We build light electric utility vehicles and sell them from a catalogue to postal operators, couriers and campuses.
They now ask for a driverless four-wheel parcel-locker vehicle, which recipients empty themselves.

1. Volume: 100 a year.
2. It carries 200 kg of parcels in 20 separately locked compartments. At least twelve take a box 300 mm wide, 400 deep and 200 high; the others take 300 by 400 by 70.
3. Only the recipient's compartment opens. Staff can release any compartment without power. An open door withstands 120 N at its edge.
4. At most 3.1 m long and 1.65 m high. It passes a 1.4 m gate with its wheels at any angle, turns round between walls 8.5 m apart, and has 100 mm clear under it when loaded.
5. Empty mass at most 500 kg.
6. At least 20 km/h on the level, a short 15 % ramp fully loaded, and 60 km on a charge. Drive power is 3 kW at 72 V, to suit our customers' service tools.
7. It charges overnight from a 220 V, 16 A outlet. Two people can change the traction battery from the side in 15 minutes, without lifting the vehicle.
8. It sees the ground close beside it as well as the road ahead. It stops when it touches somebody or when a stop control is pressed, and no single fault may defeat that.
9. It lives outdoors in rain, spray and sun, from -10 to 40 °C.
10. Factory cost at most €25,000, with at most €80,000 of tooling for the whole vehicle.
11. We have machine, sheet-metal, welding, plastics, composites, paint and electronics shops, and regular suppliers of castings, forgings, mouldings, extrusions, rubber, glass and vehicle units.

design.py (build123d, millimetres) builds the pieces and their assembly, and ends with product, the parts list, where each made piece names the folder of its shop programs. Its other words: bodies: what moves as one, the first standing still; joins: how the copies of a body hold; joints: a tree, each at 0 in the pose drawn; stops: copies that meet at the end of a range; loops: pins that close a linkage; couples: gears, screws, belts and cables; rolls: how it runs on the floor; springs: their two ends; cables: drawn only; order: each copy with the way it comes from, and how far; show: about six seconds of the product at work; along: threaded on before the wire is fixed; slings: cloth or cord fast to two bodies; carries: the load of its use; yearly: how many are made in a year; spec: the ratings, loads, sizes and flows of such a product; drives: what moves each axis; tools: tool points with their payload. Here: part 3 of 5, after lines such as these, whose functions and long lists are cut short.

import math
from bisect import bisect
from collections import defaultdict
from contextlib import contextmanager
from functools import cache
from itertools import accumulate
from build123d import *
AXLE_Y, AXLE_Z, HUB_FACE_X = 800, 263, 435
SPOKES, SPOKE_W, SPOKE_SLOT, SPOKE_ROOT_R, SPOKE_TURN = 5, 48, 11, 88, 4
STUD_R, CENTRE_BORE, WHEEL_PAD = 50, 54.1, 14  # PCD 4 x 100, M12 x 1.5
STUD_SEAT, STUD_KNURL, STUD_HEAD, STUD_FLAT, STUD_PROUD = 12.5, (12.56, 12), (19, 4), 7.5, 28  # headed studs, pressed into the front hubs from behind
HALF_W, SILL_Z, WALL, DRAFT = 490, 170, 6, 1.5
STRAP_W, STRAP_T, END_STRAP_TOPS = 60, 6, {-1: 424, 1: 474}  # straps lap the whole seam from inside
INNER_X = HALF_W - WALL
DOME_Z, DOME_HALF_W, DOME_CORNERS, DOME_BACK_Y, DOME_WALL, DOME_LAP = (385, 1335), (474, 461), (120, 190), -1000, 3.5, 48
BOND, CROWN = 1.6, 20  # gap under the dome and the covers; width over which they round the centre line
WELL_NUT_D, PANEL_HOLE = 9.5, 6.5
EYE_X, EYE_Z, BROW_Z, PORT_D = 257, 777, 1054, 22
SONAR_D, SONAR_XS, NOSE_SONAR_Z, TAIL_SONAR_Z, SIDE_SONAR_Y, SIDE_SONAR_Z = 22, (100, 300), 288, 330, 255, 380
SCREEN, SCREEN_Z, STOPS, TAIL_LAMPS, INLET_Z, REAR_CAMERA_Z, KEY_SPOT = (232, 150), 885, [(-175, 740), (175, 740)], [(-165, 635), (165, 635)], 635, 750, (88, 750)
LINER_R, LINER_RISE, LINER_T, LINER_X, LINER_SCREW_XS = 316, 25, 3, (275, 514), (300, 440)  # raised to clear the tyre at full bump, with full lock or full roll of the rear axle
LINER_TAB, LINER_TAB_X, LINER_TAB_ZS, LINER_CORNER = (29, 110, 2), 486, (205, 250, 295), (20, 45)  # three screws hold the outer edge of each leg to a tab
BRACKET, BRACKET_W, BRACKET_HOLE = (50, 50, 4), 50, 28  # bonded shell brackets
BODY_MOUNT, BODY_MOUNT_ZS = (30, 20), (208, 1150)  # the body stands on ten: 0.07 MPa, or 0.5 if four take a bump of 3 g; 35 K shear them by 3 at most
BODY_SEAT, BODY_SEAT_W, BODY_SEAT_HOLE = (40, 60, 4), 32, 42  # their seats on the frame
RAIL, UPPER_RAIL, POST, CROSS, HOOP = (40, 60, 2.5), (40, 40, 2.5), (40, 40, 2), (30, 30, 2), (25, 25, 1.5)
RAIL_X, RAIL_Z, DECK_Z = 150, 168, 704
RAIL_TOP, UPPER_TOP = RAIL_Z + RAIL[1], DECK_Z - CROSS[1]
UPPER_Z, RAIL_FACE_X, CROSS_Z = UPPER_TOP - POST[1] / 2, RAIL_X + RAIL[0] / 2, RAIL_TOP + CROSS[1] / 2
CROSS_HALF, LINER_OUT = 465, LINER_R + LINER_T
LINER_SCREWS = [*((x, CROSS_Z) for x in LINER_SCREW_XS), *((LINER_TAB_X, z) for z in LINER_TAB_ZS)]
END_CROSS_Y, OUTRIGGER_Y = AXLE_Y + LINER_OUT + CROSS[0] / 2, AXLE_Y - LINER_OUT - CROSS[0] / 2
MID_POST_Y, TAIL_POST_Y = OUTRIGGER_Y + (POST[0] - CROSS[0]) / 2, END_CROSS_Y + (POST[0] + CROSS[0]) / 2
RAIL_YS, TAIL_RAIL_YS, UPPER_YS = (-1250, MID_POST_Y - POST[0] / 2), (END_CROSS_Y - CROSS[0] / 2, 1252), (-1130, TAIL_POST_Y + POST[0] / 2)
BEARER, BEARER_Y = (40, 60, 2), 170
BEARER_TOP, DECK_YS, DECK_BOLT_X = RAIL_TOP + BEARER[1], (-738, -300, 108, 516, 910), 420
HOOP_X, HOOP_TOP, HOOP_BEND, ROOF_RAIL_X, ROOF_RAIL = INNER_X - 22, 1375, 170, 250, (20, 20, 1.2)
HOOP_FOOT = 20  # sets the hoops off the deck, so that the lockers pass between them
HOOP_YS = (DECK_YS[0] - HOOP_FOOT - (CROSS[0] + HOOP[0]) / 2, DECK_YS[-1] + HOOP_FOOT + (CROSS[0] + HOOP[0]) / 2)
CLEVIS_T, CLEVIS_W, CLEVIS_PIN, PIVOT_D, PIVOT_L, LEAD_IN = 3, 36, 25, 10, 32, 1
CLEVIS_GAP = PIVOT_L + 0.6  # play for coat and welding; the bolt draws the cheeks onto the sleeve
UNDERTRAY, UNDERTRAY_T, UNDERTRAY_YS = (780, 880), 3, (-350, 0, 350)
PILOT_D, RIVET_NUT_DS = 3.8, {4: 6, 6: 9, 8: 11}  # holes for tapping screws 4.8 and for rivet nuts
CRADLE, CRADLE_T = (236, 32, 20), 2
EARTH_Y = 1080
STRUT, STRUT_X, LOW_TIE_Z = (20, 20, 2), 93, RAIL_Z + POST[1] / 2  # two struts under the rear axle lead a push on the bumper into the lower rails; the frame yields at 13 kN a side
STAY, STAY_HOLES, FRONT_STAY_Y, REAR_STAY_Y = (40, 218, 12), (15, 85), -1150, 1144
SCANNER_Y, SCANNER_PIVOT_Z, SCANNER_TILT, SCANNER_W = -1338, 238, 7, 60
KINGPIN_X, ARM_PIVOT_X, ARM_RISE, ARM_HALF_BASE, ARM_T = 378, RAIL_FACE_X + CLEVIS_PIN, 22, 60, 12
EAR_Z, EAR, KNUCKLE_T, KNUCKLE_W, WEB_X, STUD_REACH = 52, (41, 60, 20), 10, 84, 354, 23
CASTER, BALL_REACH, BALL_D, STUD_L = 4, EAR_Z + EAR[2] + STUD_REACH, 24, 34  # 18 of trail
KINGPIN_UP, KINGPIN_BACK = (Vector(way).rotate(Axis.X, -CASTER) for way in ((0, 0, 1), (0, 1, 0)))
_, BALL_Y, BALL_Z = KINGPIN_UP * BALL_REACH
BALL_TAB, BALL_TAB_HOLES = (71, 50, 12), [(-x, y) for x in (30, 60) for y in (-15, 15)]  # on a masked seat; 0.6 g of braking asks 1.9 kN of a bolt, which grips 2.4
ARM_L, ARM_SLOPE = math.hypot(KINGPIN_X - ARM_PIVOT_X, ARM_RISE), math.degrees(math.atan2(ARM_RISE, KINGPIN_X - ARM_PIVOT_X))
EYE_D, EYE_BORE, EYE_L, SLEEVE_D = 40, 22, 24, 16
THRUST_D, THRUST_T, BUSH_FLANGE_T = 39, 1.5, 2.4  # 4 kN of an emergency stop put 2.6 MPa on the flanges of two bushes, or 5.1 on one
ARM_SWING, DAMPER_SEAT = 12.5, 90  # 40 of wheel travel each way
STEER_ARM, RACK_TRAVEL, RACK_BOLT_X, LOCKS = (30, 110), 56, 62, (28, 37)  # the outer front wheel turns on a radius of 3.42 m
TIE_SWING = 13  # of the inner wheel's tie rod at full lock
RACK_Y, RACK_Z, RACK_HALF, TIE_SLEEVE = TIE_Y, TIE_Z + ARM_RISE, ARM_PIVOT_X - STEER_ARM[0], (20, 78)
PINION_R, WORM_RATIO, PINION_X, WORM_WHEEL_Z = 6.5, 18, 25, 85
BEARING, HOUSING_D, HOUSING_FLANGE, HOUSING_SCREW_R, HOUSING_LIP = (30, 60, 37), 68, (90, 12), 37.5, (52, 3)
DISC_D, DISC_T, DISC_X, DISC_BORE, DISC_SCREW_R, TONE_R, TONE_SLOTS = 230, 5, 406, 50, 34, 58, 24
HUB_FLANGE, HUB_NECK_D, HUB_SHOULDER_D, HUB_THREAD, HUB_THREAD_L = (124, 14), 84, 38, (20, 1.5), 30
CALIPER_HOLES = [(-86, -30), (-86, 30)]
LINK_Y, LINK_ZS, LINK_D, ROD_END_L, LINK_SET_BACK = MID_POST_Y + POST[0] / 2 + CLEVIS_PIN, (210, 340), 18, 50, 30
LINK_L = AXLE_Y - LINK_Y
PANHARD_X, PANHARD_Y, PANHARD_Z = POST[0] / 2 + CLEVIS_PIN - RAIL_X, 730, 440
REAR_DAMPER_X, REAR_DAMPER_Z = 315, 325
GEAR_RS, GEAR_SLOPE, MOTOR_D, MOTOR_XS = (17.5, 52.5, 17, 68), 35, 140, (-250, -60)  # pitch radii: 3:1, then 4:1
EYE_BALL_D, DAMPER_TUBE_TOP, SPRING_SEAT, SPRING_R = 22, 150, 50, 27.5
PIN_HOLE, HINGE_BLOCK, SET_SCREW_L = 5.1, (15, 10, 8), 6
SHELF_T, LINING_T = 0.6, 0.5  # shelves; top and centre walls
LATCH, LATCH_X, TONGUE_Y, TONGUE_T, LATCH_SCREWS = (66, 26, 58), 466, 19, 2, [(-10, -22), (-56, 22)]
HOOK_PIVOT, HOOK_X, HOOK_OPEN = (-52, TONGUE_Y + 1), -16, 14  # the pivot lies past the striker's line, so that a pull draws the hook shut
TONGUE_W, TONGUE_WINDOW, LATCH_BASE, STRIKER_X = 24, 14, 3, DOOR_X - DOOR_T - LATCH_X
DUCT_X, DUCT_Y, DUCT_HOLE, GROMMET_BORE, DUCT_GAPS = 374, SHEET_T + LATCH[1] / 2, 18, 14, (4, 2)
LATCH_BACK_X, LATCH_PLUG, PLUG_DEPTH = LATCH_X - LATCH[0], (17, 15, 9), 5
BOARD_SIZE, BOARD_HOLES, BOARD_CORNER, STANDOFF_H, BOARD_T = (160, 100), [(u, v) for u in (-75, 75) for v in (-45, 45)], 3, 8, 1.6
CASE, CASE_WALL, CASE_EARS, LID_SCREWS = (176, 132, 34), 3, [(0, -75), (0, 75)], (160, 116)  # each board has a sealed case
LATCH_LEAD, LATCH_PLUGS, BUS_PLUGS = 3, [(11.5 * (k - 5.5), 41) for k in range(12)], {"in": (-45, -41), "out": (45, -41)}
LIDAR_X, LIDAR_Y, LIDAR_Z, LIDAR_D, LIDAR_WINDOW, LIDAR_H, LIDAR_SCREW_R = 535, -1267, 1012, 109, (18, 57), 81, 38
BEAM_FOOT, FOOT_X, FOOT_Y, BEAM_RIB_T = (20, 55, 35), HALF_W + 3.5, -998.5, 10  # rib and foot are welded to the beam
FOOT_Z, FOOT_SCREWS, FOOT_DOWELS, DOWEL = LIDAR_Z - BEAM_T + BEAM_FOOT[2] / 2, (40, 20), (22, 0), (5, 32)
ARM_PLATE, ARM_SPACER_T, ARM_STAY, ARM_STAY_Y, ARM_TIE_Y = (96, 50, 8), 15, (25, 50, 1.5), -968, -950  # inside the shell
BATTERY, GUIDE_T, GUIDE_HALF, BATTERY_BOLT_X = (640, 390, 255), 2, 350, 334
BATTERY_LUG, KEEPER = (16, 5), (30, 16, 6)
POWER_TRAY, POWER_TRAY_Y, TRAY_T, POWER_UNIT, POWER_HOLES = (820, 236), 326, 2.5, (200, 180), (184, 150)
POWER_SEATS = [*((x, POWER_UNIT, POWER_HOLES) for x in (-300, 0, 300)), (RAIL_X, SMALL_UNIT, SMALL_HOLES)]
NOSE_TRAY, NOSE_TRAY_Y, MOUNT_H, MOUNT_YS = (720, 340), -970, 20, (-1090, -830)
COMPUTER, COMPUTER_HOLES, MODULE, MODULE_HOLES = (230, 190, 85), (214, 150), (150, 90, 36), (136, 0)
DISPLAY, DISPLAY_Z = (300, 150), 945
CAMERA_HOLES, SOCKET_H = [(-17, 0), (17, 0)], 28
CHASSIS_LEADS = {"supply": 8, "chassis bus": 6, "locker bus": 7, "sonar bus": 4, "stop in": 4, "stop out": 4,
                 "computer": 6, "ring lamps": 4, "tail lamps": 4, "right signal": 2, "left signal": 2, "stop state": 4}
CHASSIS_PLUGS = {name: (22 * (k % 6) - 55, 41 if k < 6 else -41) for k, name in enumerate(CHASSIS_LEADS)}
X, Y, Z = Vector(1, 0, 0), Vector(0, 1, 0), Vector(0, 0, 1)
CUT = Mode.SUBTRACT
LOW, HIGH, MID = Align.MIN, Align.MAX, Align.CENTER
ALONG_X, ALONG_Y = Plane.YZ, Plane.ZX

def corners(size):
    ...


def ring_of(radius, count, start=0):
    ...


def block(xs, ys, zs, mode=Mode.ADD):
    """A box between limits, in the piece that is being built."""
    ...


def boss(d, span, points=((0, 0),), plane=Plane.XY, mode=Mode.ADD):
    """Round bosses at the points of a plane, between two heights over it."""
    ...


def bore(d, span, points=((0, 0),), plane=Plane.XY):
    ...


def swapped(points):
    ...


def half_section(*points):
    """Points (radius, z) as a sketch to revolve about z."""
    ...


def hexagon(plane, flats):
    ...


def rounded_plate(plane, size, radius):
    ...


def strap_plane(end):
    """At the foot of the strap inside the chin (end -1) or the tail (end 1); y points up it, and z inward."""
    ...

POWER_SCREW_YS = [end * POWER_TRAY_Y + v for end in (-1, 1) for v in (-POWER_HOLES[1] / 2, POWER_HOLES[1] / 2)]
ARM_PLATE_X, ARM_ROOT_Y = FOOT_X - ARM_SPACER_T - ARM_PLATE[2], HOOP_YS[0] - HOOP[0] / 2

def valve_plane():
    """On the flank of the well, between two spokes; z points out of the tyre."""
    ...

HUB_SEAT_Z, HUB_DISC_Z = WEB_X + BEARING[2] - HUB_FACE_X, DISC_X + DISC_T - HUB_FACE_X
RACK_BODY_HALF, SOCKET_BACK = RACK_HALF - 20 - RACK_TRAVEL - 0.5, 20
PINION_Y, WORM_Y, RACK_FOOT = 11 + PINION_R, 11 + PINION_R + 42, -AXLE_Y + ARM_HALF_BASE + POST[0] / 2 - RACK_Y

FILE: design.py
def make_steering_rotor():
    with BuildPart() as part:
        boss(10, (-119.8, PINION_X + 35.8), plane=ALONG_X)
        boss(41, (-108, -42), plane=ALONG_X)
        boss(17.6, (PINION_X - 20, PINION_X + 20), plane=ALONG_X)
    return part.part


BELLOWS_XS = (RACK_BODY_HALF - 14, RACK_HALF)


def make_bellows():
    length, folds = BELLOWS_XS[1] - BELLOWS_XS[0], 6
    pitch = (length - 22) / (2 * folds)
    inside = [(20, 0), (20, 14), *[(25 - 5.5 * (k % 2), 14 + pitch * (k + 1)) for k in range(2 * folds - 1)], (16, length - 8), (16, length)]
    with BuildPart() as part:
        revolve(half_section(*inside, *[(r + 1.5, z) for r, z in inside[::-1]]), Axis.Z)
    return part.part


LAYSHAFT, MOTOR_AXIS = (ring_of(reach, 1, GEAR_SLOPE)[0] for reach in (sum(GEAR_RS[2:]), sum(GEAR_RS)))
CASE_HALF, FIRST_GEAR_XS, FINAL_GEAR_XS, CAGE_XS, TUBE_END_X = 60, (-46, -22), (10, 36), (-16, 48), 404


def gear_case(grow):
    with BuildSketch(ALONG_X) as outline:
        for spot, radius in (((0, 0), GEAR_RS[3] + 6), (LAYSHAFT, GEAR_RS[1] + 6), (MOTOR_AXIS, 34)):
            with Locations(spot):
                Circle(radius + grow)
    return outline.sketch


def make_axle_housing():
    """Its origin is the middle of the axle."""
    half_gap, cheek = CLEVIS_GAP / 2, 4
    low, high = (z - AXLE_Z for z in LINK_ZS)
    rod_x, rod_y, rod_z = PANHARD_X + LINK_L, PANHARD_Y - AXLE_Y, PANHARD_Z - AXLE_Z
    with BuildPart() as part:
        extrude(gear_case(6), CASE_HALF, both=True)
        boss(MOTOR_D, (-CASE_HALF, 8 - CASE_HALF), [MOTOR_AXIS], ALONG_X)
        boss(60, (-TUBE_END_X, TUBE_END_X), plane=ALONG_X)
        boss(10, (70, 92), [(30, 0)])  # breather
        for side in (-1, 1):
            boss(76, (side * (TUBE_END_X - 34), side * TUBE_END_X), plane=ALONG_X)
            boss(190, (side * 384, side * 388), plane=ALONG_X)
            boss(159.4, (side * 388, side * 420), plane=ALONG_X)  # brake shoes
            bore(135, (side * 388, side * 420), plane=ALONG_X)
            boss(76, (side * 388, side * TUBE_END_X), plane=ALONG_X)
            for way in (-1, 1):
                inner = side * RAIL_X + way * half_gap
                extrude(rounded_plate(ALONG_X.offset(inner).shift_origin((inner, 0, (low + high) / 2)), (44, high - low + 30), 15), way * cheek)
                block((side * (REAR_DAMPER_X - 15), side * (REAR_DAMPER_X + 15)), (way * half_gap, way * (half_gap + cheek)), (0, REAR_DAMPER_Z - AXLE_Z + 14))
            bore(PIVOT_D + 0.2, (-30, 30), [(REAR_DAMPER_Z - AXLE_Z, side * REAR_DAMPER_X)], ALONG_Y)
        block((rod_x + 20, rod_x + 44), (rod_y - half_gap - cheek, 0), (-15, 15))
        block((rod_x + 20, rod_x + 44), (rod_y - half_gap - cheek, rod_y + half_gap + cheek), (0, rod_z + 15))
        for way in (-1, 1):
            block((rod_x - 15, rod_x + 20), (rod_y + way * half_gap, rod_y + way * (half_gap + cheek)), (rod_z - 15, rod_z + 15))
        bore(PIVOT_D + 0.2, (rod_y - 30, rod_y + 30), [(rod_z, rod_x)], ALONG_Y)
        bore(PIVOT_D + 0.2, (-RAIL_X - 30, RAIL_X + 30), [(0, low), (0, high)], ALONG_X)
        extrude(gear_case(0), CASE_HALF - 10, both=True, mode=CUT)
        bore(52, (-TUBE_END_X, TUBE_END_X), plane=ALONG_X)
        bore(32, (1 - CASE_HALF, CASE_HALF - 1), [LAYSHAFT], ALONG_X)
        bore(32, (-CASE_HALF, CASE_HALF - 1), [MOTOR_AXIS], ALONG_X)
    return part.part


def make_ring(small, large, width):
    with BuildPart() as part:
        boss(large, (0, width))
        bore(small, (0, width))
        chamfer(part.edges().filter_by(GeomType.CIRCLE), 0.4)
    return part.part


def make_half_shaft():
    """With its brake drum and wheel studs; z points outboard from the wheel's mounting face."""
    with BuildPart() as part:
        revolve(half_section((0, 17 - HUB_FACE_X), (12.47, 17 - HUB_FACE_X), (12.47, TUBE_END_X + 0.2 - HUB_FACE_X), (17, TUBE_END_X + 0.2 - HUB_FACE_X), (24, -10), (80, -10), (80, -44), (88, -44), (88, -6), (66, 0),
                             (CENTRE_BORE / 2 - 0.05, 0), (CENTRE_BORE / 2 - 0.05, 12), (0, 12)), Axis.Z)
        boss(12, (0, STUD_PROUD), ring_of(STUD_R, 4, 45))
    return part.part


def make_differential():
    with BuildPart() as part:
        boss(2 * GEAR_RS[3] - 0.4, FINAL_GEAR_XS, plane=ALONG_X)
        boss(92, CAGE_XS, plane=ALONG_X)
        boss(34.94, (1 - CASE_HALF, CASE_HALF - 1), plane=ALONG_X)
        bore(25, (-CASE_HALF, -16.8), plane=ALONG_X)
        bore(25, (16.8, CASE_HALF), plane=ALONG_X)
    return part.part


def make_layshaft():
    with BuildPart() as part:
        boss(19.94, (1.2 - CASE_HALF, CASE_HALF - 1.2), plane=ALONG_X)
        boss(2 * GEAR_RS[1] - 0.4, FIRST_GEAR_XS, plane=ALONG_X)
        boss(2 * GEAR_RS[2] - 0.4, (FINAL_GEAR_XS[0], CASE_HALF - 10.2), plane=ALONG_X)
    return part.part


def make_drive_rotor():
    with BuildPart() as part:
        boss(19.94, (MOTOR_XS[0] - 40, CASE_HALF - 1.2), plane=ALONG_X)
        boss(2 * GEAR_RS[0] - 0.4, (10.2 - CASE_HALF, FIRST_GEAR_XS[1]), plane=ALONG_X)
        boss(72, (MOTOR_XS[0] + 40, MOTOR_XS[1] - 40), plane=ALONG_X)
        boss(90, (MOTOR_XS[0] - 24, MOTOR_XS[0] - 18), plane=ALONG_X)  # friction disc of the parking brake
    return part.part


def make_drive_motor():
    back, front = MOTOR_XS
    with BuildPart() as part:
        boss(MOTOR_D - 12, MOTOR_XS, plane=ALONG_X)
        for x in (back, front - 14):
            boss(MOTOR_D, (x, x + 14), plane=ALONG_X)
        with Locations(ALONG_X.offset((back + front) / 2)):
            with PolarLocations(MOTOR_D / 2 - 4.5, 20):
                Box(7, 4, front - back - 28)
        block((back + 50, front - 50), (-32, 32), (50, MOTOR_D / 2 + 26))
        bore(73, (back + 36, front - 36), plane=ALONG_X)
        for x in (back + 14, front - 36):
            bore(112, (x, x + 22), plane=ALONG_X)
        bore(20, MOTOR_XS, plane=ALONG_X)
    return part.part


def make_parking_brake():
    back = MOTOR_XS[0]
    with BuildPart() as part:
        boss(120, (back - 52, back), plane=ALONG_X)
        block((back - 34, back - 26), (-6, 6), (55, 100))  # hand release
        bore(94, (back - 24.2, back - 17.8), plane=ALONG_X)
        bore(21, (back - 42, back), plane=ALONG_X)
    return part.part


def make_battery():
    length, width, height = BATTERY
    with BuildPart() as part:
        extrude(rounded_plate(Plane.XY, BATTERY, 12), height)
        for y in (-BEARER_Y, BEARER_Y):
            block((0, BATTERY_BOLT_X + 14), (y - 15, y + 15), (0, 5))
            bore(9, (0, 5), [(BATTERY_BOLT_X, y)])
            block((-BATTERY_BOLT_X, 0), (y - BATTERY_LUG[0] / 2, y + BATTERY_LUG[0] / 2), (0, BATTERY_LUG[1]))
        chamfer(part.edges().group_by(Axis.X)[0].group_by(Axis.Z)[1:][-1], 3)
        block((length / 2, length / 2 + 36), (-70, 70), (150, 175))  # handle
        block((length / 2, length / 2 + 22), (-56, 56), (150, 175), CUT)
        block((length / 2, length / 2 + 30), (95, 165), (185, 230))  # power and CAN plug
    return part.part

def make_unit(size, holes, fins=0):
    """An electronic unit on a base with screw holes; its sockets stand upright on the +y side."""
    length, width, height = size
    body = holes[0] - 14
    with BuildPart() as part:
        extrude(rounded_plate(Plane.XY, size, 5), 3)
        extrude(rounded_plate(Plane((0, -14, 0)), (body, width - 32), 6), height)
        if fins:
            with Locations((0, 0, height)):
                with GridLocations((body - 24) / (fins - 1), 0, fins, 1):
                    Box(7, width, 24, mode=CUT)
        block((-body / 2 + 6, body / 2 - 6), (width / 2 - 32, width / 2 - 2), (0, SOCKET_H - 8))
        for x in (-body / 3, 0, body / 3):
            block((x - 13, x + 13), (width / 2 - 22, width / 2 - 4), (0, SOCKET_H))
        bore(5.5, (0, 3), corners(holes))
    return part.part


def make_power_unit(height, fins=0):
    return make_unit((*POWER_UNIT, height), POWER_HOLES, fins)


def make_power_box():
    with BuildPart() as part:
        add(make_power_unit(115))
        boss(50, (115, 127), [(30, 0)])  # service disconnect
        block((22, 38), (-32, 32), (127, 147))
    return part.part


def make_brake_actuator():
    with BuildPart() as part:
        add(make_power_unit(45))
        boss(76, (-80, 20), [(-14, 80)], ALONG_X)  # motor
        boss(38, (20, 85), [(0, 80)], ALONG_X)  # master cylinder
        extrude(rounded_plate(Plane((50, 0, 96)), (56, 60), 10), 55)  # reservoir
        boss(32, (151, 163), [(50, 0)])
    return part.part


def make_computer():
    with BuildPart() as part:
        add(make_unit(COMPUTER, COMPUTER_HOLES, 12))
        extrude(rounded_plate(Plane.XY.offset(COMPUTER[2]), (120, 120), 8), 25)  # fan
        bore(112, (COMPUTER[2] + 12, COMPUTER[2] + 25))
        boss(40, (COMPUTER[2], COMPUTER[2] + 24))
    return part.part


def make_rivet_nut(thread):
    """Flush with the wall at z = 0, and upset behind it."""
    with BuildPart() as part:
        boss(RIVET_NUT_DS[thread], (-2 * thread - 1, 0))
        bore(thread, (-2 * thread - 1, 0))
    return part.part


def make_closed_rivet_nut():
    """Its closed end gives no hold from behind."""
    with BuildPart() as part:
        boss(RIVET_NUT_DS[4], (-13, 0))
        fillet(part.edges().group_by(Axis.Z)[0], 1.5)
        bore(4, (-11, 0))
    return part.part


def make_board_case():
    length, width, height = CASE
    with BuildPart() as part:
        extrude(rounded_plate(Plane.XY, CASE, 8), height)
        extrude(rounded_plate(Plane.XY.offset(CASE_WALL), (length - 2 * CASE_WALL, width - 2 * CASE_WALL), 8 - CASE_WALL), height, mode=CUT)
        extrude(rounded_plate(Plane.XY, (40, 2 * CASE_EARS[1][1] + 16), 6), CASE_WALL)
        boss(11, (0, height), corners(LID_SCREWS))
        boss(7, (0, STANDOFF_H), BOARD_HOLES)
        bore(4, (height - 12, height), corners(LID_SCREWS))
        bore(3, (0.8, STANDOFF_H), BOARD_HOLES)
        bore(4.5, (0, CASE_WALL), CASE_EARS)
    return part.part


def make_case_lid(leads):
    """leads: the place and diameter of each; two split entry frames seal and grip them."""
    with BuildPart() as part:
        extrude(rounded_plate(Plane.XY, CASE, 8), CASE_WALL)
        for y in {y for (_, y), _ in leads}:
            extrude(rounded_plate(Plane((0, y, 0)), (146, 16), 3), CASE_WALL + 5)
        bore(4.5, (0, CASE_WALL), corners(LID_SCREWS))
        for spot, d in leads:
            bore(d + 0.2, (0, CASE_WALL + 5), [spot])
    return part.part


def make_locker_case_lid():
    return make_case_lid([*((spot, LATCH_LEAD) for spot in LATCH_PLUGS), *((spot, CHASSIS_LEADS["locker bus"]) for spot in BUS_PLUGS.values())])


def make_chassis_case_lid():
    return make_case_lid([(CHASSIS_PLUGS[name], d) for name, d in CHASSIS_LEADS.items()])


def rubber_mount(d, height, thread, stud, socket):
    with BuildPart() as part:
        boss(d, (0, height))
        boss(thread, (-stud, 0))
        bore(thread, (height - socket, height))
    return part.part


def make_rubber_mount():
    return rubber_mount(25, MOUNT_H, 6, 12, 10)


def make_grommet():
    """Its groove ends at z = 0."""
    with BuildPart() as part:
        boss(DUCT_HOLE + 4, (0, 1.5))
        boss(DUCT_HOLE + 0.2, (-SHELF_T, 0))
        boss(DUCT_HOLE + 1.4, (-2, -SHELF_T))
        bore(GROMMET_BORE, (-2, 1.5))
    return part.part


def make_body_mount():
    return rubber_mount(*BODY_MOUNT, 8, 16, 8)


def make_keyed_screw(d, length):
    """Only its own key fits the three lobes of its socket."""
    with BuildPart() as part:
        add(make_standard(f"ISO7380 M{d}x{length}"))
        boss(0.72 * d, (0, 0.55 * d))
        bore(0.36 * d, (0.2 * d, d), ring_of(0.3 * d, 3))
    return part.part


def make_well_nut():
    """The top of its flange lies on z = 0; its screw swells it behind the wall, further than drawn"""
    neck, behind = WELL_NUT_D / 2 + 0.1, -BOND - WALL - 0.2
    with BuildPart() as part:
        revolve(half_section((2.5, 0), (7, 0), (7, -BOND), (neck, -BOND), (neck, behind), (neck + 0.3, behind), (neck + 0.3, behind - 3), (neck - 0.6, -16), (2.5, -16)), Axis.Z)
    return part.part


def make_port_glass():
    with BuildPart() as part:
        boss(PORT_D - 0.04, (0.2, DOME_WALL - 0.3))
    return part.part


def make_earth_lug():
    with BuildPart() as part:
        boss(12, (0, 1))
        block((-3, 3), (0, 12), (0, 1))
        block((-3, 3), (12, 24), (0, 6))
        bore(6.4, (0, 1))
    return part.part


def make_pin(d, length):
    with BuildPart() as part:
        boss(d, (0, length))
        chamfer(part.edges().filter_by(GeomType.CIRCLE), 0.5)
    return part.part


def make_key_switch():
    with BuildPart() as part:
        add(make_panel_unit(22, 30, 8, 36))
        block((-1, 1), (-5, 5), (2, 8), CUT)
    return part.part


def make_latch():
    """x points outboard from its mouth, y rearward from the upright."""
    length, thick, height = LATCH
    with BuildPart() as part:
        block((-length, 0), (0, thick), (-height / 2, height / 2))
        block((HOOK_X - 11, 0), (TONGUE_Y - 4, TONGUE_Y + 4), (-TONGUE_W / 2 - 3, TONGUE_W / 2 + 3), CUT)
        block((HOOK_PIVOT[0] - 7, HOOK_X + 8), (1, thick - 1.5), (-4.1, 4.1), CUT)
        boss(4, (-5, 5), [HOOK_PIVOT])
        bore(4.5, (0, LATCH_BASE), swapped(LATCH_SCREWS), ALONG_Y)
        bore(8, (LATCH_BASE, thick), swapped(LATCH_SCREWS), ALONG_Y)
        add(make_latch_plug(), mode=CUT)
    return part.part


def make_latch_plug():
    """In the latch's back; a chamfer keys it."""
    with BuildPart() as part:
        with Locations((PLUG_DEPTH - LATCH[0], LATCH[1] / 2, 0)):
            Box(*LATCH_PLUG, align=(HIGH, MID, MID))
        chamfer(part.edges().filter_by(Axis.X).group_by(Axis.Y)[-1], 2)
    return part.part


def make_latch_hook():
    x, y = HOOK_PIVOT
    nose, neck = TONGUE_Y + 2.5, TONGUE_Y - 3.5
    with BuildPart() as part:
        with BuildSketch():
            Polygon((x - 2, y - 3), (HOOK_X - 18, neck - 7), (HOOK_X - 4, neck - 6), (HOOK_X + 4, neck - 3), (HOOK_X + 4, neck), (HOOK_X - 2, nose), (HOOK_X - 4, nose), (HOOK_X - 4, neck),
                    (HOOK_X - 14, neck), (x + 1, y + 3.5), align=None)
            with Locations(HOOK_PIVOT):
                Circle(4.2)
                Circle(2.03, mode=CUT)
        extrude(amount=4, both=True)
    return part.part


def make_lidar():
    low, high = LIDAR_WINDOW
    with BuildPart() as part:
        boss(LIDAR_D, (0, low))
        boss(LIDAR_D - 2, (low, high))
        boss(LIDAR_D, (high, LIDAR_H))
        bore(4, (0, 11), ring_of(LIDAR_SCREW_R, 4, 45))
    return part.part


def make_scanner_body():
    with BuildPart() as part:
        extrude(rounded_plate(Plane.XY, (SCANNER_W, SCANNER_W), 4), 42)
        block((-18, 18), (-SCANNER_W / 2, 1 - SCANNER_W / 2), (12, 32), CUT)
        for side in (-1, 1):
            block((side * (SCANNER_W / 2 - 0.6), side * SCANNER_W / 2), (-20, 20), (9, 33), CUT)  # recess for the type plate
        bore(3, (0, 8), corners((36, 40)))
    return part.part


def make_scanner_head():
    with BuildPart() as part:
        revolve(half_section((0, 42), (26, 42), (26, 46), (23, 48), (21.5, 80), (19, 82), (0, 82)), Axis.Z)
    return part.part


def make_sonar():
    """Its flange is bedded in sealant on the outside, at z = 0, so the wall may have any thickness."""
    with BuildPart() as part:
        boss(SONAR_D + 4, (0.25, 2.2))
        chamfer(part.edges().group_by(Axis.Z)[-1], 1.2)
        boss(SONAR_D - 0.1, (-24, 0.25))
        bore(15, (1.6, 2.2))
    return part.part


def make_camera():
    """It bears on the back of its panel at z = 0 and looks along z."""
    with BuildPart() as part:
        extrude(rounded_plate(Plane.XY, (42, 30), 4), -24)
        boss(20, (0, 48))
        bore(14, (47, 48))
        bore(3, (-8, 0), CAMERA_HOLES)
    return part.part


def make_ring_lamp():
    with BuildPart() as part:
        boss(120, (0, 14))
        bore(76, (0, 14))
        fillet(part.edges().group_by(Axis.Z)[-1], 4)
        bore(4, (0, 8), [(0, -48), (0, 48)])
    return part.part


def make_display():
    with BuildPart() as part:
        extrude(rounded_plate(Plane.XY, DISPLAY, 6), 18)
        bore(4, (0, 8), corners((100, 100)))
    return part.part


def make_panel_unit(hole, head, height, depth):
    """A unit that snaps or screws into a hole of the console; its head stands on z = 0."""
    with BuildPart() as part:
        boss(head, (0, height))
        fillet(part.edges().group_by(Axis.Z)[-1], min(height - 2, head / 5))
        boss(hole, (-depth, 0))
    return part.part


def make_stop_button():
    with BuildPart() as part:
        revolve(half_section((0, -42), (11, -42), (11, 0), (15, 0), (15, 12), (9, 12), (9, 18), (20, 20), (20, 27), (14, 32), (0, 33)), Axis.Z)
    return part.part


def make_touch_screen():
    with BuildPart() as part:
        extrude(rounded_plate(Plane.XY, [size + 20 for size in SCREEN], 10), 5)
        extrude(rounded_plate(Plane.XY, [size - 1 for size in SCREEN], 6), -32)
    return part.part


def make_puck(d, height):
    with BuildPart() as part:
        boss(d, (0, height))
        fillet(part.edges().group_by(Axis.Z)[-1], min(height, d) / 4)
    return part.part


# ======== Standard parts

HEX_FLATS = {4: 7, 5: 8, 6: 10, 8: 13, 10: 16, 12: 18}
HEADS = {"ISO4017": {6: 4, 8: 5.3, 10: 6.4}, "ISO4762": {3: 5.5, 4: 7, 5: 8.5, 6: 10, 8: 13}, "ISO7380": {3: 5.7, 4: 7.6, 5: 9.5, 6: 10.5, 8: 14}}
NUT_HEIGHTS = {"ISO7040": {5: (4.7, 6.2), 6: (5.2, 7), 8: (6.8, 9.2), 10: (8.4, 11.4), 12: (10.8, 14.4)}, "ISO4035": {10: (5, 5), 12: (6, 6)}}
WASHERS = {"NYLON": (5.3, 10, 1), "ISO7089": (8.4, 16, 1.6)}
CLINCH_NUTS = {5: (6.4, 8.7, 2), 6: (8.7, 11, 4)}


def make_standard(code):
    kind, size = code.split()
    d, length = (float(v) for v in (size.lstrip("M") + "x0").split("x")[:2])
    with BuildPart() as part:
        if kind in (*HEADS, "TAPPING", "ISO4026"):
            boss(d, (-length, 0))
            chamfer(part.edges().group_by(Axis.Z)[0], 0.12 * d if d < 5 else 0.6)
        if kind == "ISO4017":
            extrude(hexagon(Plane.XY, HEX_FLATS[d]), HEADS[kind][d])
        elif kind == "ISO4762":
            boss(HEADS[kind][d], (0, d))
            extrude(hexagon(Plane.XY.offset(d), 0.8 * d), -0.55 * d, mode=CUT)
        elif kind == "ISO7380":
            head = HEADS[kind][d] / 2
            revolve(half_section((0, 0), (head, 0), (head, 0.08 * d), (0.9 * head, 0.22 * d), (0.4 * head, 0.55 * d), (0, 0.55 * d)), Axis.Z)
            extrude(hexagon(Plane.XY.offset(0.55 * d), 0.6 * d), -0.33 * d, mode=CUT)
        elif kind == "TAPPING":
            revolve(half_section((0, 0), (0.95 * d, 0), (0.95 * d, 0.48 * d), (0.64 * d, 0.83 * d), (0, 0.83 * d)), Axis.Z)
            with Locations((0, 0, 0.83 * d)):
                Box(d, 1, 0.8 * d, mode=CUT)
                Box(1, d, 0.8 * d, mode=CUT)
        elif kind in NUT_HEIGHTS:
            flats, top = NUT_HEIGHTS[kind][d]
            extrude(hexagon(Plane.XY, HEX_FLATS[d]), flats)
            boss(0.9 * HEX_FLATS[d], (0, top))
            bore(d, (0, top))
        elif kind == "CLINCH":
            shank, body, height = CLINCH_NUTS[d]
            boss(body, (0, height))
            boss(shank, (-0.9, 0))
            bore(d, (-1, height))
        elif kind == "ISO4026":
            extrude(hexagon(Plane.XY, d / 2), -0.58 * d, mode=CUT)
        elif kind in WASHERS:
            hole, outside, thickness = WASHERS[kind]
            boss(outside, (0, thickness))
            bore(hole, (0, thickness))
        elif kind == "ISO2338":
            add(make_pin(d, length))
    return part.part


# ======== Layout: where each copy lies, what it moves with, and when it goes in

PLACES, BODIES, STEPS = defaultdict(list), defaultdict(list, frame=[]), [[]]
JOINS, JOINTS, LOOPS, COUPLES, SPRINGS, STOPS_AT, DRIVES, CABLES, ROLLING, SLINGS = ([] for _ in range(10))
SIDES = {1: "left", -1: "right"}
# Screws that have no lock nut go in with medium threadlocker, except the wheel nuts and those in rubber or plastics
STANDARD = {
    "Bolt M10x55": "ISO4017 M10x55", "Bolt M8x30": "ISO4017 M8x30", "Bolt M8x25": "ISO4017 M8x25", "Bolt M8x12": "ISO4017 M8x12", "Bolt M6x35": "ISO4017 M6x35", "Washer M8": "ISO7089 M8",
    "Cap screw M8x20": "ISO4762 M8x20", "Cap screw M6x35": "ISO4762 M6x35", "Cap screw M5x10": "ISO4762 M5x10", "Cap screw M4x20": "ISO4762 M4x20", "Cap screw M4x12": "ISO4762 M4x12",
    "Button screw M8x16": "ISO7380 M8x16", "Button screw M6x16": "ISO7380 M6x16", "Button screw M6x12": "ISO7380 M6x12", "Button screw M5x10": "ISO7380 M5x10", "Button screw M4x16": "ISO7380 M4x16", "Button screw M4x8": "ISO7380 M4x8",
    "Button screw M3x8": "ISO7380 M3x8", "Tapping screw": "TAPPING 4.8x16", "Lock nut M10": "ISO7040 M10", "Lock nut M8": "ISO7040 M8", "Door washer": "NYLON M5",
    "Jam nut M10": "ISO4035 M10", "Jam nut M12": "ISO4035 M12", "Clinch nut M5": "CLINCH M5", "Clinch nut M6": "CLINCH M6",
    "Set screw": f"ISO4026 M4x{SET_SCREW_L}", "Dowel": f"ISO2338 {DOWEL[0]}x{DOWEL[1]}",
}


def at(point=(0, 0, 0), up=Z, x=None):
    up = Vector(up).normalized()
    return Plane(point, x_dir=x or (X if abs(up.X) < 0.5 else Y - up * up.Y), z_dir=up)


def moved(plane, *by):
    return Plane(plane.from_local_coords(by), x_dir=plane.x_dir, z_dir=plane.z_dir)


def listed(vector):
    return [round(v, 4) + 0 for v in vector]


def put(piece, plane, body="frame"):
    PLACES[piece].append(plane.location)
    name = f"{piece}-{len(PLACES[piece])}"
    BODIES[body].append(name)
    return name


def step(names, way=None, travel=0, **more):
    """The copies go in from that way, or by the moves of a path."""
    STEPS[-1].append({"put": list(names), **({"from": listed(way), "travel": travel} if way else {}), **more})


def fit(piece, planes, way, travel, body="frame", to=(), by="weld"):
    """Places copies, puts them in as one step, and joins each to the copies named."""
    names = [put(piece, plane, body) for plane in (planes if isinstance(planes, list) else [planes])]
    step(names, way, travel)
    JOINS.extend([name, other, by] for name in names for other in to)
    return names if isinstance(planes, list) else names[0]


def fasten(piece, points, way, body="frame", to=(), by="press", onward=()):
    """Screws, nuts and the like, which come from the side that their heads face; onward: the moves that lead from there to the outside."""
    size = STANDARD.get(piece, "x10").split("x")
    travel = float(size[-1]) + 5 if len(size) > 1 and "nut" not in piece.lower() else 25
    names = fit(piece, [at(point, way) for point in points], way, travel, body, to, by)
    if onward:
        STEPS[-1][-1] = {"put": names, "path": [listed(move) for move in (way * travel, *onward)]}
    return names


@contextmanager
def group(name, way=None, travel=0, **more):
    STEPS.append([])
    yield
    steps = STEPS.pop()
    steps[0] = {"put": steps[0]["put"]} if "put" in steps[0] else steps[0]
    STEPS[-1].append({"group": name, "steps": steps})
    step([f"@{name}"], way, travel, **more)


def joint(name, kind, on, moves, point, axis, **more):
    JOINTS.append({"name": name, "type": kind, "on": on, "moves": moves, "at": listed(point), "axis": listed(axis), **more})


def close_loop(first, second, point, axis):
    LOOPS.append({"between": [first, second], "type": "ball", "at": listed(point), "axis": listed(axis)})


def pivot_bolt(point, way, body="frame", cheek=CLEVIS_T, bolt_onward=(), nut_onward=()):
    reach = way * (CLEVIS_GAP / 2 + cheek)
    fasten("Bolt M10x55", [point + reach], way, body, onward=bolt_onward)
    fasten("Lock nut M10", [point - reach], -way, body, onward=nut_onward)


def arm_pivot(side, level):
    return Vector(side * ARM_PIVOT_X, -AXLE_Y, AXLE_Z + level * BALL_Z + ARM_RISE)


def damper_top(side, end):
    return Vector(side * ARM_PIVOT_X, end * AXLE_Y, UPPER_Z)


def arm_plane(side, origin):
    cos, sin = math.cos(math.radians(ARM_SLOPE)), math.sin(math.radians(ARM_SLOPE))
    return Plane(origin, x_dir=(side * cos, 0, -sin), z_dir=(side * sin, 0, cos))


def foot_plane(side, x):
    """On the axis of a lidar beam's foot; x points outboard."""
    return at((side * x, FOOT_Y, FOOT_Z), Z * side, X * side)


FRONT_DAMPER_FOOT = arm_plane(1, arm_pivot(1, 1)).from_local_coords((DAMPER_SEAT, 0, ARM_T / 2 + CLEVIS_PIN))
RACK_BOLTS = [(x, -AXLE_Y + ARM_HALF_BASE - POST[0] / 2, RACK_Z) for x in (-RACK_BOLT_X, RACK_BOLT_X)]
REAR_DAMPER_FOOT = Vector(REAR_DAMPER_X, AXLE_Y, REAR_DAMPER_Z)
# Length between the eyes, stroke to full droop, stroke to full bump
DAMPERS = {"Front": ((damper_top(1, -1) - FRONT_DAMPER_FOOT).length, 19.5, 19.5), "Rear": ((damper_top(1, 1) - REAR_DAMPER_FOOT).length, 37, 37)}


def lay_frame():
    """MIG welded in a jig, then powder coated; the seats of the earth lugs, deck bolts and lidar arms are masked. Rivet nuts go in after coating."""
    def clevis(pin, out, bolt, holder):
        fit("Clevis", at(pin - out * CLEVIS_PIN, out, bolt), out, 50, to=[holder])

    def liner_tab(side, end, way, holder):
        fit("Liner tab", at((side * CROSS_HALF, end * AXLE_Y + way * (LINER_OUT + LINER_TAB[2] / 2), LINER_TAB_ZS[1]), Y, X * side), X * side, 40, to=[holder])

    rails = {1: fit("Lower rail", at((RAIL_X, 0, RAIL_Z + RAIL[1] / 2)), None, 0)}
    bearers = fit("Battery bearer", [at((0, end * BEARER_Y, RAIL_TOP + BEARER[1] / 2)) for end in (-1, 1)], Z, 80, to=[rails[1]])
    rails[-1] = fit("Lower rail", at((-RAIL_X, 0, RAIL_Z + RAIL[1] / 2)), -Z, 80, to=bearers)
    crosses = {-1: fit("Cross member", at((0, -END_CROSS_Y, CROSS_Z)), Z, 80, to=rails.values())}
    posts, uppers, tails = {}, {}, {}
    for side in SIDES:
        x = side * RAIL_X
        posts[side] = fit("Post", [at((x, y, RAIL_TOP)) for y in (-AXLE_Y - ARM_HALF_BASE, -AXLE_Y + ARM_HALF_BASE, -MID_POST_Y)], Z, 80, to=[rails[side]])
        posts[side].append(fit("Link post", at((x, MID_POST_Y, RAIL_Z)), Y, 80, to=[rails[side]]))
        uppers[side] = fit("Upper rail", at((x, 0, UPPER_Z)), Z, 80, to=posts[side])
        tail_post = fit("Post", at((x, TAIL_POST_Y, RAIL_TOP)), -Z, 80, to=[uppers[side]])
        tails[side] = fit("Tail rail", at((x, 0, RAIL_Z + RAIL[1] / 2)), -Z, 80, to=[tail_post])
        for end, post in zip((-1, 1), posts[side][2:]):
            outrigger = fit("Outrigger", at((0, end * OUTRIGGER_Y, CROSS_Z), Z * side * end, X * side), X * side, 80, to=[post])
            liner_tab(side, end, -end, outrigger)
        for k, y in enumerate((-ARM_HALF_BASE, ARM_HALF_BASE)):
            clevis(arm_pivot(side, -1) + Y * y, X * side, Y, rails[side])
            clevis(arm_pivot(side, 1) + Y * y, X * side, Y, posts[side][k])
        for end in (-1, 1):
            clevis(damper_top(side, end), X * side, Y, uppers[side])
        for z in LINK_ZS:
            clevis(Vector(x, LINK_Y, z), Y, X, posts[side][3])
    crosses[1] = fit("Cross member", at((0, END_CROSS_Y, CROSS_Z), Z, -X), -Y, 80, to=tails.values())
    for end, cross in crosses.items():
        for side in SIDES:
            liner_tab(side, end, end, cross)
    rack_bar = fit("Rack bar", at((0, -AXLE_Y + ARM_HALF_BASE, RACK_Z)), Y, 80, to=[posts[side][1] for side in SIDES])
    fit("Rack sleeve", [at(point, -Y) for point in RACK_BOLTS], -Y, 50, to=[rack_bar])
    fit("Tie bar", at((0, MID_POST_Y, sum(LINK_ZS) / 2)), Y, 80, to=[posts[side][3] for side in SIDES])
    fit("Tie bar", at((0, UPPER_YS[0] + 25, UPPER_Z)), -Y, 80, to=uppers.values())
    low_ties = [fit("Tie bar", at((0, y, LOW_TIE_Z)), -Z, 80, to=holders)
                for y, holders in ((end_tie_y(-1), rails.values()), (MID_POST_Y, [posts[side][3] for side in SIDES]), (end_tie_y(1), tails.values()))]
    fit("Tail strut", [at((side * STRUT_X, (MID_POST_Y + TAIL_POST_Y) / 2, RAIL_Z - STRUT[1] / 2)) for side in SIDES], -Z, 80, to=low_ties[1:])
    drop = fit("Drop post", at((-RAIL_X, PANHARD_Y, PANHARD_Z - 25)), -Z, 80, to=[uppers[-1]])
    clevis(Vector(PANHARD_X, PANHARD_Y, PANHARD_Z), X, Y, drop)
    for end, bearer in zip((-1, 1), bearers):
        guide = fit("Battery guide", at((0, end * BEARER_Y, BEARER_TOP), Z, X * end), Z, 60, to=[bearer])
        fit("Battery keeper", at((-BATTERY[0] / 2 - 1, end * BEARER_Y, BEARER_TOP + GUIDE_T)), Z, 60, to=[guide])
    deck = fit("Deck bearer", [at((0, y, DECK_Z - CROSS[1] / 2)) for y in DECK_YS], Z, 80, to=uppers.values())
    for y, bearer in zip(DECK_YS, deck):
        fit("Cable cradle", at((0, y, UPPER_TOP - CRADLE[1])), -Z, 40, to=[bearer])
    for y, bearer in zip(DECK_YS[1:-1], deck[1:]):
        fit("Deck sleeve", [at((x, y, DECK_Z)) for x in (-DECK_BOLT_X, DECK_BOLT_X)], Z, 40, to=[bearer])
    hoops = []
    for end, y, bearer in zip((-1, 1), HOOP_YS, (deck[0], deck[-1])):
        spots = [(side * (HOOP_X + (HOOP[0] - CROSS[0]) / 2), y - end * (HOOP[0] + HOOP_FOOT) / 2, DECK_Z - CROSS[1] / 2) for side in SIDES]
        feet = fit("Hoop foot", [at(spot) for spot in spots], Y * end, 80, to=[bearer])
        hoops.append(fit("Hoop", at((0, y, 0), Z, X * end), Y * end, 80, to=feet))
    fit("Roof rail", [at((side * ROOF_RAIL_X, sum(HOOP_YS) / 2, HOOP_TOP)) for side in SIDES], Z, 80, to=hoops)
    stays = fit("Arm stay", [at((side * (ARM_PLATE_X - ARM_STAY[0] / 2), ARM_ROOT_Y, FOOT_Z)) for side in SIDES], -Y, 80, to=hoops[:1])
    fit("Arm tie", at((0, ARM_TIE_Y, FOOT_Z)), -Y, 80, to=stays)
    for side, stay in zip(SIDES, stays):
        fit("Arm plate", foot_plane(side, ARM_PLATE_X), X * side, 80, to=[stay])
    holders = {"hoop": hoops, "bearer": bearers, "tie": low_ties[::2]}
    for kind, end, point, _ in body_seats():
        up = Z if kind == "bearer" else -Z
        heel = point - Y * end * BODY_SEAT_HOLE - (Z + up) * BODY_SEAT[2] / 2
        fit("Body seat", at(heel, up, Y * end), Y * end, 40, to=[holders[kind][end > 0]])
    for side in SIDES:
        x = side * RAIL_X
        fasten("Rivet nut M6", [(x, y, RAIL_Z) for y in UNDERTRAY_YS], -Z, to=[rails[side]], by="crimp")
        fasten("Rivet nut M6", [(x, y, RAIL_TOP) for y in POWER_SCREW_YS], Z, to=[rails[side]], by="crimp")
        fasten("Rivet nut M6", [(x, y, UPPER_TOP) for y in (*MOUNT_YS, EARTH_Y)], Z, to=[uppers[side]], by="crimp")
        fasten("Rivet nut M8", [(x, FRONT_STAY_Y - y, RAIL_Z) for y in STAY_HOLES], -Z, to=[rails[side]], by="crimp")
        fasten("Rivet nut M8", [(x, REAR_STAY_Y + y, RAIL_Z) for y in STAY_HOLES], -Z, to=[tails[side]], by="crimp")
    for end, bearer in zip((-1, 1), bearers):
        fasten("Rivet nut M8", [(BATTERY_BOLT_X, end * BEARER_Y, BEARER_TOP)], Z, to=[bearer], by="crimp")
    fit("Earth lug", [at((side * RAIL_X, EARTH_Y, UPPER_TOP)) for side in SIDES], Z, 20)
    fasten("Button screw M6x16", [(side * RAIL_X, EARTH_Y, UPPER_TOP + 1) for side in SIDES], Z)
    fit("Antenna", at((0, HOOP_YS[0], HOOP_TOP + HOOP[1] / 2)), Z, 30, to=hoops[:1], by="glue")


def end_tie_y(end):
    """Of the tie bar that carries the chin (end -1) or the tail (end 1)."""
    strap = strap_plane(end).from_local_coords((0, BODY_MOUNT_ZS[0] + BODY_MOUNT[1] - SILL_Z, STRAP_T))
    return strap.Y - end * (BRACKET_HOLE + BODY_SEAT_HOLE + POST[0] / 2)


def body_seats():
    """For each mount: what carries it, and at which end; the middle of its foot; the way to the shell's wall."""
    (low, high), seats = BODY_MOUNT_ZS, []
    for end, hoop_y in zip((-1, 1), HOOP_YS):
        seats.append(("tie", end, Vector(0, end_tie_y(end) + end * (POST[0] / 2 + BODY_SEAT_HOLE), low), Y * end))
        for kind, y, width, z in (("hoop", hoop_y, HOOP[0], high), ("bearer", end * BEARER_Y, RAIL[0], low)):
            seats += [(kind, end, Vector(side * (INNER_X - BRACKET_HOLE), y + end * (width / 2 + BODY_SEAT_HOLE), z), X * side) for side in SIDES]
    return seats


def lay_damper(kind, side, foot, carrier, cheek):
    name, top = f"{kind.lower()} {SIDES[side]} damper", damper_top(side, -1 if kind == "Front" else 1)
    along = (top - foot).normalized()
    base = at(foot, along, Y)
    tube, rod = put(f"{kind} damper tube", base, f"{name} tube"), put(f"{kind} damper rod", base, f"{name} rod")
    coil = put(f"{kind} spring", moved(base, 0, 0, SPRING_SEAT), f"{name} tube")
    balls = [put(f"{kind} damper ball", at(point, Z, Y), body) for point, body in ((top, "frame"), (foot, carrier))]
    step([tube, rod, coil, *balls], path=[[side * 45, 0, 10], [0, -160, 0], [side * 350, 0, 0]])
    pivot_bolt(top, Y)
    pivot_bolt(foot, -Y, carrier, cheek, bolt_onward=[Y * -100, X * side * 350])
    _, droop, bump = DAMPERS[kind]
    joint(f"{name} eye", "ball", "frame", f"{name} rod", top, along, range={"tilt": [-6, 6], "lean": [-6, 6], "turn": [-10, 10]})
    joint(name, "slide", f"{name} rod", f"{name} tube", foot, along, range=[-droop, bump])
    STOPS_AT.extend({"joint": name, "at": end, "between": [tube, rod]} for end in (-droop, bump))
    close_loop(f"{name} tube", carrier, foot, Y)
    SPRINGS.append({"copy": coil, "from": [f"{name} tube", listed(foot + along * SPRING_SEAT)], "to": [f"{name} rod", listed(top - along * SPRING_SEAT)]})


def wheel_plane(side, end):
    turn = math.radians(SPOKE_TURN)
    return at((side * HUB_FACE_X, end * AXLE_Y, AXLE_Z), X * side, (0, math.cos(turn), math.sin(turn)))


def lay_rear_axle():
    centre = Vector(0, AXLE_Y, AXLE_Z)
    axle, lay, motor = at(centre), at(centre + Vector(0, *LAYSHAFT)), at(centre + Vector(0, *MOTOR_AXIS))
    housing, stator = put("Axle housing", axle, "rear axle"), put("Drive motor", motor, "rear axle")
    rotor, layshaft, cage = put("Drive rotor", motor, "drive rotor"), put("Layshaft", lay, "layshaft"), put("Differential", axle, "differential")
    shafts = {side: put("Half shaft", wheel_plane(side, 1), f"rear {name} wheel") for side, name in SIDES.items()}
    bearings = [put("Axle bearing", at(centre + X * side * (TUBE_END_X - 15), X * side), "rear axle") for side in SIDES]
    bearings += [put("Differential bearing", at(centre + X * side * (CASE_HALF - 11.8), X * side), "rear axle") for side in SIDES]
    bearings += [put("Gear bearing", at(shaft.origin + X * side * (CASE_HALF - 10), X * side), "rear axle") for shaft in (lay, motor) for side in SIDES]
    step([housing, stator, rotor, layshaft, cage, put("Parking brake", motor, "rear axle"), *shafts.values(), *bearings], path=[[0, 0, 15], [1000, 0, 0]])
    links = {f"{level} {name} link": (Vector(side * RAIL_X, LINK_Y, z), Y, X * side, Z * way) for side, name in SIDES.items() for level, z, way in zip(("lower", "upper"), LINK_ZS, (-1, 1))}
    links["lateral rod"] = (Vector(PANHARD_X, PANHARD_Y, PANHARD_Z), X, -Y, Z)
    for name, (start, along, bolt, way) in links.items():
        end = start + along * LINK_L
        with group(name, way, 60):
            fit("Link bar", at((start + end) / 2, along), None, 0, name)
            for point, inward, holder in ((start, along, "frame"), (end, -along, "rear axle")):
                fit("Jam nut M10", at(point + inward * LINK_SET_BACK, -inward), -inward, 20, name)
                step([put("Rod end", at(point, inward, bolt), name), put("Rod end ball", at(point, Z, bolt), holder)], -inward, 40)
        between_struts = [[Y * reach, bolt * -50, Z * -150] if way.Z < 0 else () for reach in (LINK_L / 3, -2 * LINK_L / 3)]
        pivot_bolt(start, bolt, nut_onward=between_struts[0])
        pivot_bolt(end, bolt * way.Z, "rear axle", 4, bolt_onward=between_struts[1])  # the lower ones point outboard, away from the struts
        joint(name, "ball", "frame", name, start, along, range={"tilt": [-8, 8], "lean": [-8, 8], "turn": [-10, 10]})
        if name == "lower left link":
            joint("rear axle", "ball", name, "rear axle", end, Y, range={"tilt": [-8, 8], "lean": [-8, 8], "turn": [-5, 5]})
        else:
            close_loop(name, "rear axle", end, bolt)
    for side, name in SIDES.items():
        lay_damper("Rear", side, Vector(side * REAR_DAMPER_X, AXLE_Y, REAR_DAMPER_Z), "rear axle", 4)
        joint(f"rear {name} wheel", "hinge", "rear axle", f"rear {name} wheel", wheel_plane(side, 1).origin, X)
    for name, plane in (("differential", axle), ("layshaft", lay), ("drive rotor", motor)):
        joint(name, "hinge", "rear axle", name, plane.origin, X)
    DRIVES.append({"joint": "differential", "by": [stator, rotor], "rated": 106, "peak": 410, "speed": 1530, "brake": True})
    COUPLES.extend([
        # The bevel gears let the wheels differ in a turn; here both follow the cage
        *({"follows": f"rear {name} wheel", "drive": "differential", "ratio": 1, "between": [shafts[side], cage], "unit": True} for side, name in SIDES.items()),
        {"follows": "layshaft", "drive": "differential", "ratio": -GEAR_RS[3] / GEAR_RS[2], "between": [layshaft, cage], "unit": True},
        {"follows": "drive rotor", "drive": "layshaft", "ratio": -GEAR_RS[1] / GEAR_RS[0], "between": [rotor, layshaft], "unit": True},
    ])


def lay_steering():
    origin = Vector(0, RACK_Y, RACK_Z)
    pinion_at, worm_at = origin + Vector(PINION_X, PINION_Y, 0), origin + Vector(0, WORM_Y, WORM_WHEEL_Z)
    housing, rack = put("Rack housing", at(origin)), put("Rack", at(origin), "rack")
    pinion, motor, rotor = put("Steering pinion", at(pinion_at), "steering pinion"), put("Steering motor", at(worm_at)), put("Steering rotor", at(worm_at), "steering rotor")
    unit = [housing, rack, pinion, motor, rotor]
    for side, name in SIDES.items():
        socket = origin + X * side * RACK_HALF
        bellows = put("Bellows", at(origin + X * side * BELLOWS_XS[0], X * side))
        unit += [bellows, put("Inner tie rod", at(socket, arm_plane(side, socket).x_dir), f"{name} tie rod")]
        SPRINGS.append({"copy": bellows, "from": ["frame", listed(origin + X * side * BELLOWS_XS[0])], "to": ["rack", listed(socket)]})  # a bellows stretches like a spring
    step(unit, Y, 60)
    fasten("Bolt M10x55", RACK_BOLTS, -Y)
    joint("steering", "slide", "frame", "rack", origin, X, range=[-RACK_TRAVEL, RACK_TRAVEL])
    joint("steering pinion", "hinge", "frame", "steering pinion", pinion_at, Z)
    joint("steering rotor", "hinge", "frame", "steering rotor", worm_at, X)
    STOPS_AT.extend({"joint": "steering", "at": end, "between": [rack, housing]} for end in (-RACK_TRAVEL, RACK_TRAVEL))
    COUPLES.extend([
        {"follows": "steering pinion", "drive": "steering", "ratio": math.degrees(1 / PINION_R), "between": [pinion, rack], "unit": True},
        {"follows": "steering rotor", "drive": "steering pinion", "ratio": WORM_RATIO, "between": [rotor, pinion], "unit": True},
    ])
    DRIVES.append({"joint": "steering", "by": [motor, rotor], "rated": 2400, "peak": 3200, "speed": 55})

def lay_wishbone(side, level, body):
    plane = arm_plane(side, arm_pivot(side, level))
    eyes = [plane.origin + Y * y for y in (-ARM_HALF_BASE, ARM_HALF_BASE)]
    with group(body, X * side, 60):
        plate = fit("Wishbone plate", at(plane.origin, plane.z_dir * side * level, plane.x_dir), None, 0, body)
        rings = fit("Wishbone eye", [at(point - Y * EYE_L / 2, Y) for point in eyes], -plane.x_dir, 30, body, [plate])
        if level > 0:
            fit("Clevis", at(plane.from_local_coords((DAMPER_SEAT, 0, ARM_T / 2)), plane.z_dir, Y), plane.z_dir, 30, body, [plate])
        for point, ring in zip(eyes, rings):
            for way in (Y, -Y):
                fit("Pivot bush", at(point + way * EYE_L / 2, way), way, 20, body, [ring], "press")
        fit("Pivot sleeve", [at(point - Y * PIVOT_L / 2, Y) for point in eyes], Y, 40)
        for way in (Y, -Y):
            fit("Thrust washer", [at(point + way * (EYE_L / 2 + BUSH_FLANGE_T + 0.05), way) for point in eyes], way, 20)
    for point, way in zip(eyes, (-Y, Y)):
        pivot_bolt(point, way)
    joint(body, "hinge", "frame", body, plane.origin, Y * -side, range=[-ARM_SWING, ARM_SWING])
    return plane


def lay_front_corner(side):
    name, out = SIDES[side], X * side
    knuckle, wheel, tie = f"{name} knuckle", f"front {name} wheel", f"{name} tie rod"
    arms = {level: f"{name} {word} wishbone" for level, word in ((-1, "lower"), (1, "upper"))}
    planes = {level: lay_wishbone(side, level, body) for level, body in arms.items()}
    lay_damper("Front", side, Vector(side * FRONT_DAMPER_FOOT.X, -AXLE_Y, FRONT_DAMPER_FOOT.Z), arms[1], CLEVIS_T)
    centre, hub = Vector(side * KINGPIN_X, -AXLE_Y, AXLE_Z), wheel_plane(side, -1)
    up, along = KINGPIN_UP, planes[1].x_dir
    own = at(centre, up * side, out)
    socket = Vector(side * RACK_HALF, RACK_Y, RACK_Z)
    tie_ball, sleeve = socket + along * ARM_L, socket + along * ARM_L / 2
    web = at((side * (WEB_X - KNUCKLE_T), -AXLE_Y, AXLE_Z), X, KINGPIN_BACK)
    fit("Jam nut M12", at(sleeve - along * TIE_SLEEVE[1] / 2, -along), along, 40, tie)
    fit("Tie rod sleeve", at(sleeve, along), along, 40, tie)
    joints = {level: at(centre + up * level * BALL_REACH, planes[level].z_dir * -level, along) for level in arms}
    with group(knuckle, along, 90):
        upright = fit("Knuckle", own, None, 0, knuckle)
        ears = {1: fit(f"{name.title()} steering arm", at(centre + up * EAR_Z, up, X), out, 80, knuckle, [upright]),
                -1: fit("Knuckle ear", at(centre - up * EAR_Z, -up, out), out, 80, knuckle, [upright])}
        for level, plane in joints.items():
            stud = put("Ball stud", at(plane.origin, up * -level), knuckle)
            step([put("Ball joint", plane, arms[level]), stud], up * level, 50)
            JOINS.append([stud, ears[level], "press"])
            fasten("Ball stud nut", [centre + up * level * EAR_Z], up * -level, knuckle, onward=[up * -level * 8, out * 120])  # 45 N m, before the bearing goes in
        stud = put("Tie rod stud", at(tie_ball, up), knuckle)
        step([put("Tie rod end", arm_plane(side, tie_ball), tie), stud], -up, 50)
        JOINS.append([stud, ears[1], "press"])
        fasten("Ball stud nut", [tie_ball + up * (STUD_REACH + EAR[2])], up, knuckle)
        fit("Jam nut M12", at(sleeve + along * TIE_SLEEVE[1] / 2, along), -along, 40, tie)
        seat = at(web.origin + out * KNUCKLE_T, out, KINGPIN_BACK)
        with group(f"{name} bearing", -KINGPIN_BACK, 160):
            housing = fit("Bearing housing", seat, None, 0, knuckle)
            outer, inner = put("Hub bearing outer ring", seat, knuckle), put("Hub bearing inner ring", seat, wheel)
            step([outer, inner], -out, 45)
        fasten("Cap screw M8x20", [web.from_local_coords(spot) for spot in ring_of(HOUSING_SCREW_R, 4, 45)], -out, knuckle)
        with group(f"{name} hub", out, 80):
            shaft = fit("Front hub", hub, None, 0, wheel)
            studs = [hub.from_local_coords(spot) for spot in ring_of(STUD_R, 4, 45)]
            fit("Wheel stud", [at(point, out, hub.origin - point) for point in studs], -out, 110, wheel, [shaft], "press")
            fit("Brake disc", moved(hub, 0, 0, HUB_DISC_Z - DISC_T), -out, 90, wheel)
            fasten("Button screw M8x16", [hub.from_local_coords((*spot, HUB_DISC_Z - DISC_T)) for spot in ring_of(DISC_SCREW_R, 4)], -out, wheel)
        JOINS.extend([[outer, housing, "press"], [inner, shaft, "press"]])
        fit("Hub nut", at(seat.origin, -out), -out, HUB_THREAD_L + 5, wheel)
        fit("Brake caliper", own, -KINGPIN_BACK, 70, knuckle)
        fasten("Cap screw M8x20", [web.from_local_coords(spot) for spot in CALIPER_HOLES], -out, knuckle)
        fit("Wheel speed sensor", at(web.from_local_coords((-TONE_R, 0)), out), -out, 70, knuckle)
    for level, plane in joints.items():
        fasten("Bolt M8x25", [plane.from_local_coords((*spot, -ARM_T / 2 - BALL_TAB[2])) for spot in BALL_TAB_HOLES], -plane.z_dir, arms[level])
    locks = [-LOCKS[0], LOCKS[1]] if side > 0 else [-LOCKS[1], LOCKS[0]]
    joint(knuckle, "ball", arms[-1], knuckle, joints[-1].origin, up, range={"tilt": [-ARM_SWING, ARM_SWING], "lean": [-ARM_SWING, ARM_SWING], "turn": locks})
    joint(tie, "ball", "rack", tie, socket, along, range={"tilt": [-TIE_SWING, TIE_SWING], "lean": [-ARM_SWING, ARM_SWING], "turn": [-10, 10]})
    joint(wheel, "hinge", knuckle, wheel, hub.origin, X)
    close_loop(arms[1], knuckle, joints[1].origin, up)
    close_loop(tie, knuckle, tie_ball, up)


def liner_reach(z):
    """From the axle to the inside of a liner's leg, at that height."""
    return math.sqrt(LINER_R ** 2 - max(0, z - AXLE_Z - LINER_RISE) ** 2)


def lay_wheel(side, end):
    body, hub, out = f"{'front' if end < 0 else 'rear'} {SIDES[side]} wheel", wheel_plane(side, end), X * side
    for way in (-1, 1):
        fasten("Tapping screw", [(side * x, end * AXLE_Y + way * liner_reach(z + 4), z) for x, z in LINER_SCREWS], Y * -way)
    with group(body, out, 200):
        rim = fit("Wheel", hub, None, 0, body)
        valve = Plane(hub.location * valve_plane().location)
        fit("Valve", valve, -valve.z_dir, 45, body, [rim], "snap")
        tyre = put("Tyre", hub, body)
        step([tyre], in_place="opened")  # levered over the flange on a tyre changer
    JOINS.append([tyre, rim, "press"])
    fasten("Wheel nut", [hub.from_local_coords((*spot, WHEEL_PAD)) for spot in ring_of(STUD_R, 4, 45)], out, body)  # 90 N m: 25 kN and 101 MPa on a seat; A356-T6 yields at 165
    fit("Centre cap", hub, out, 30, body, [rim], "snap")
    ROLLING.append([body, tyre])


POWER_UNITS = {-1: ("Buffer battery", "Brake actuator", "DC converter", "Steering relay"), 1: ("Charger", "Inverter", "Power box", "Fuse box")}


def power_unit_plane(end, k):
    return at((POWER_SEATS[k][0], end * POWER_TRAY_Y, RAIL_TOP + TRAY_T), Z, X * end)
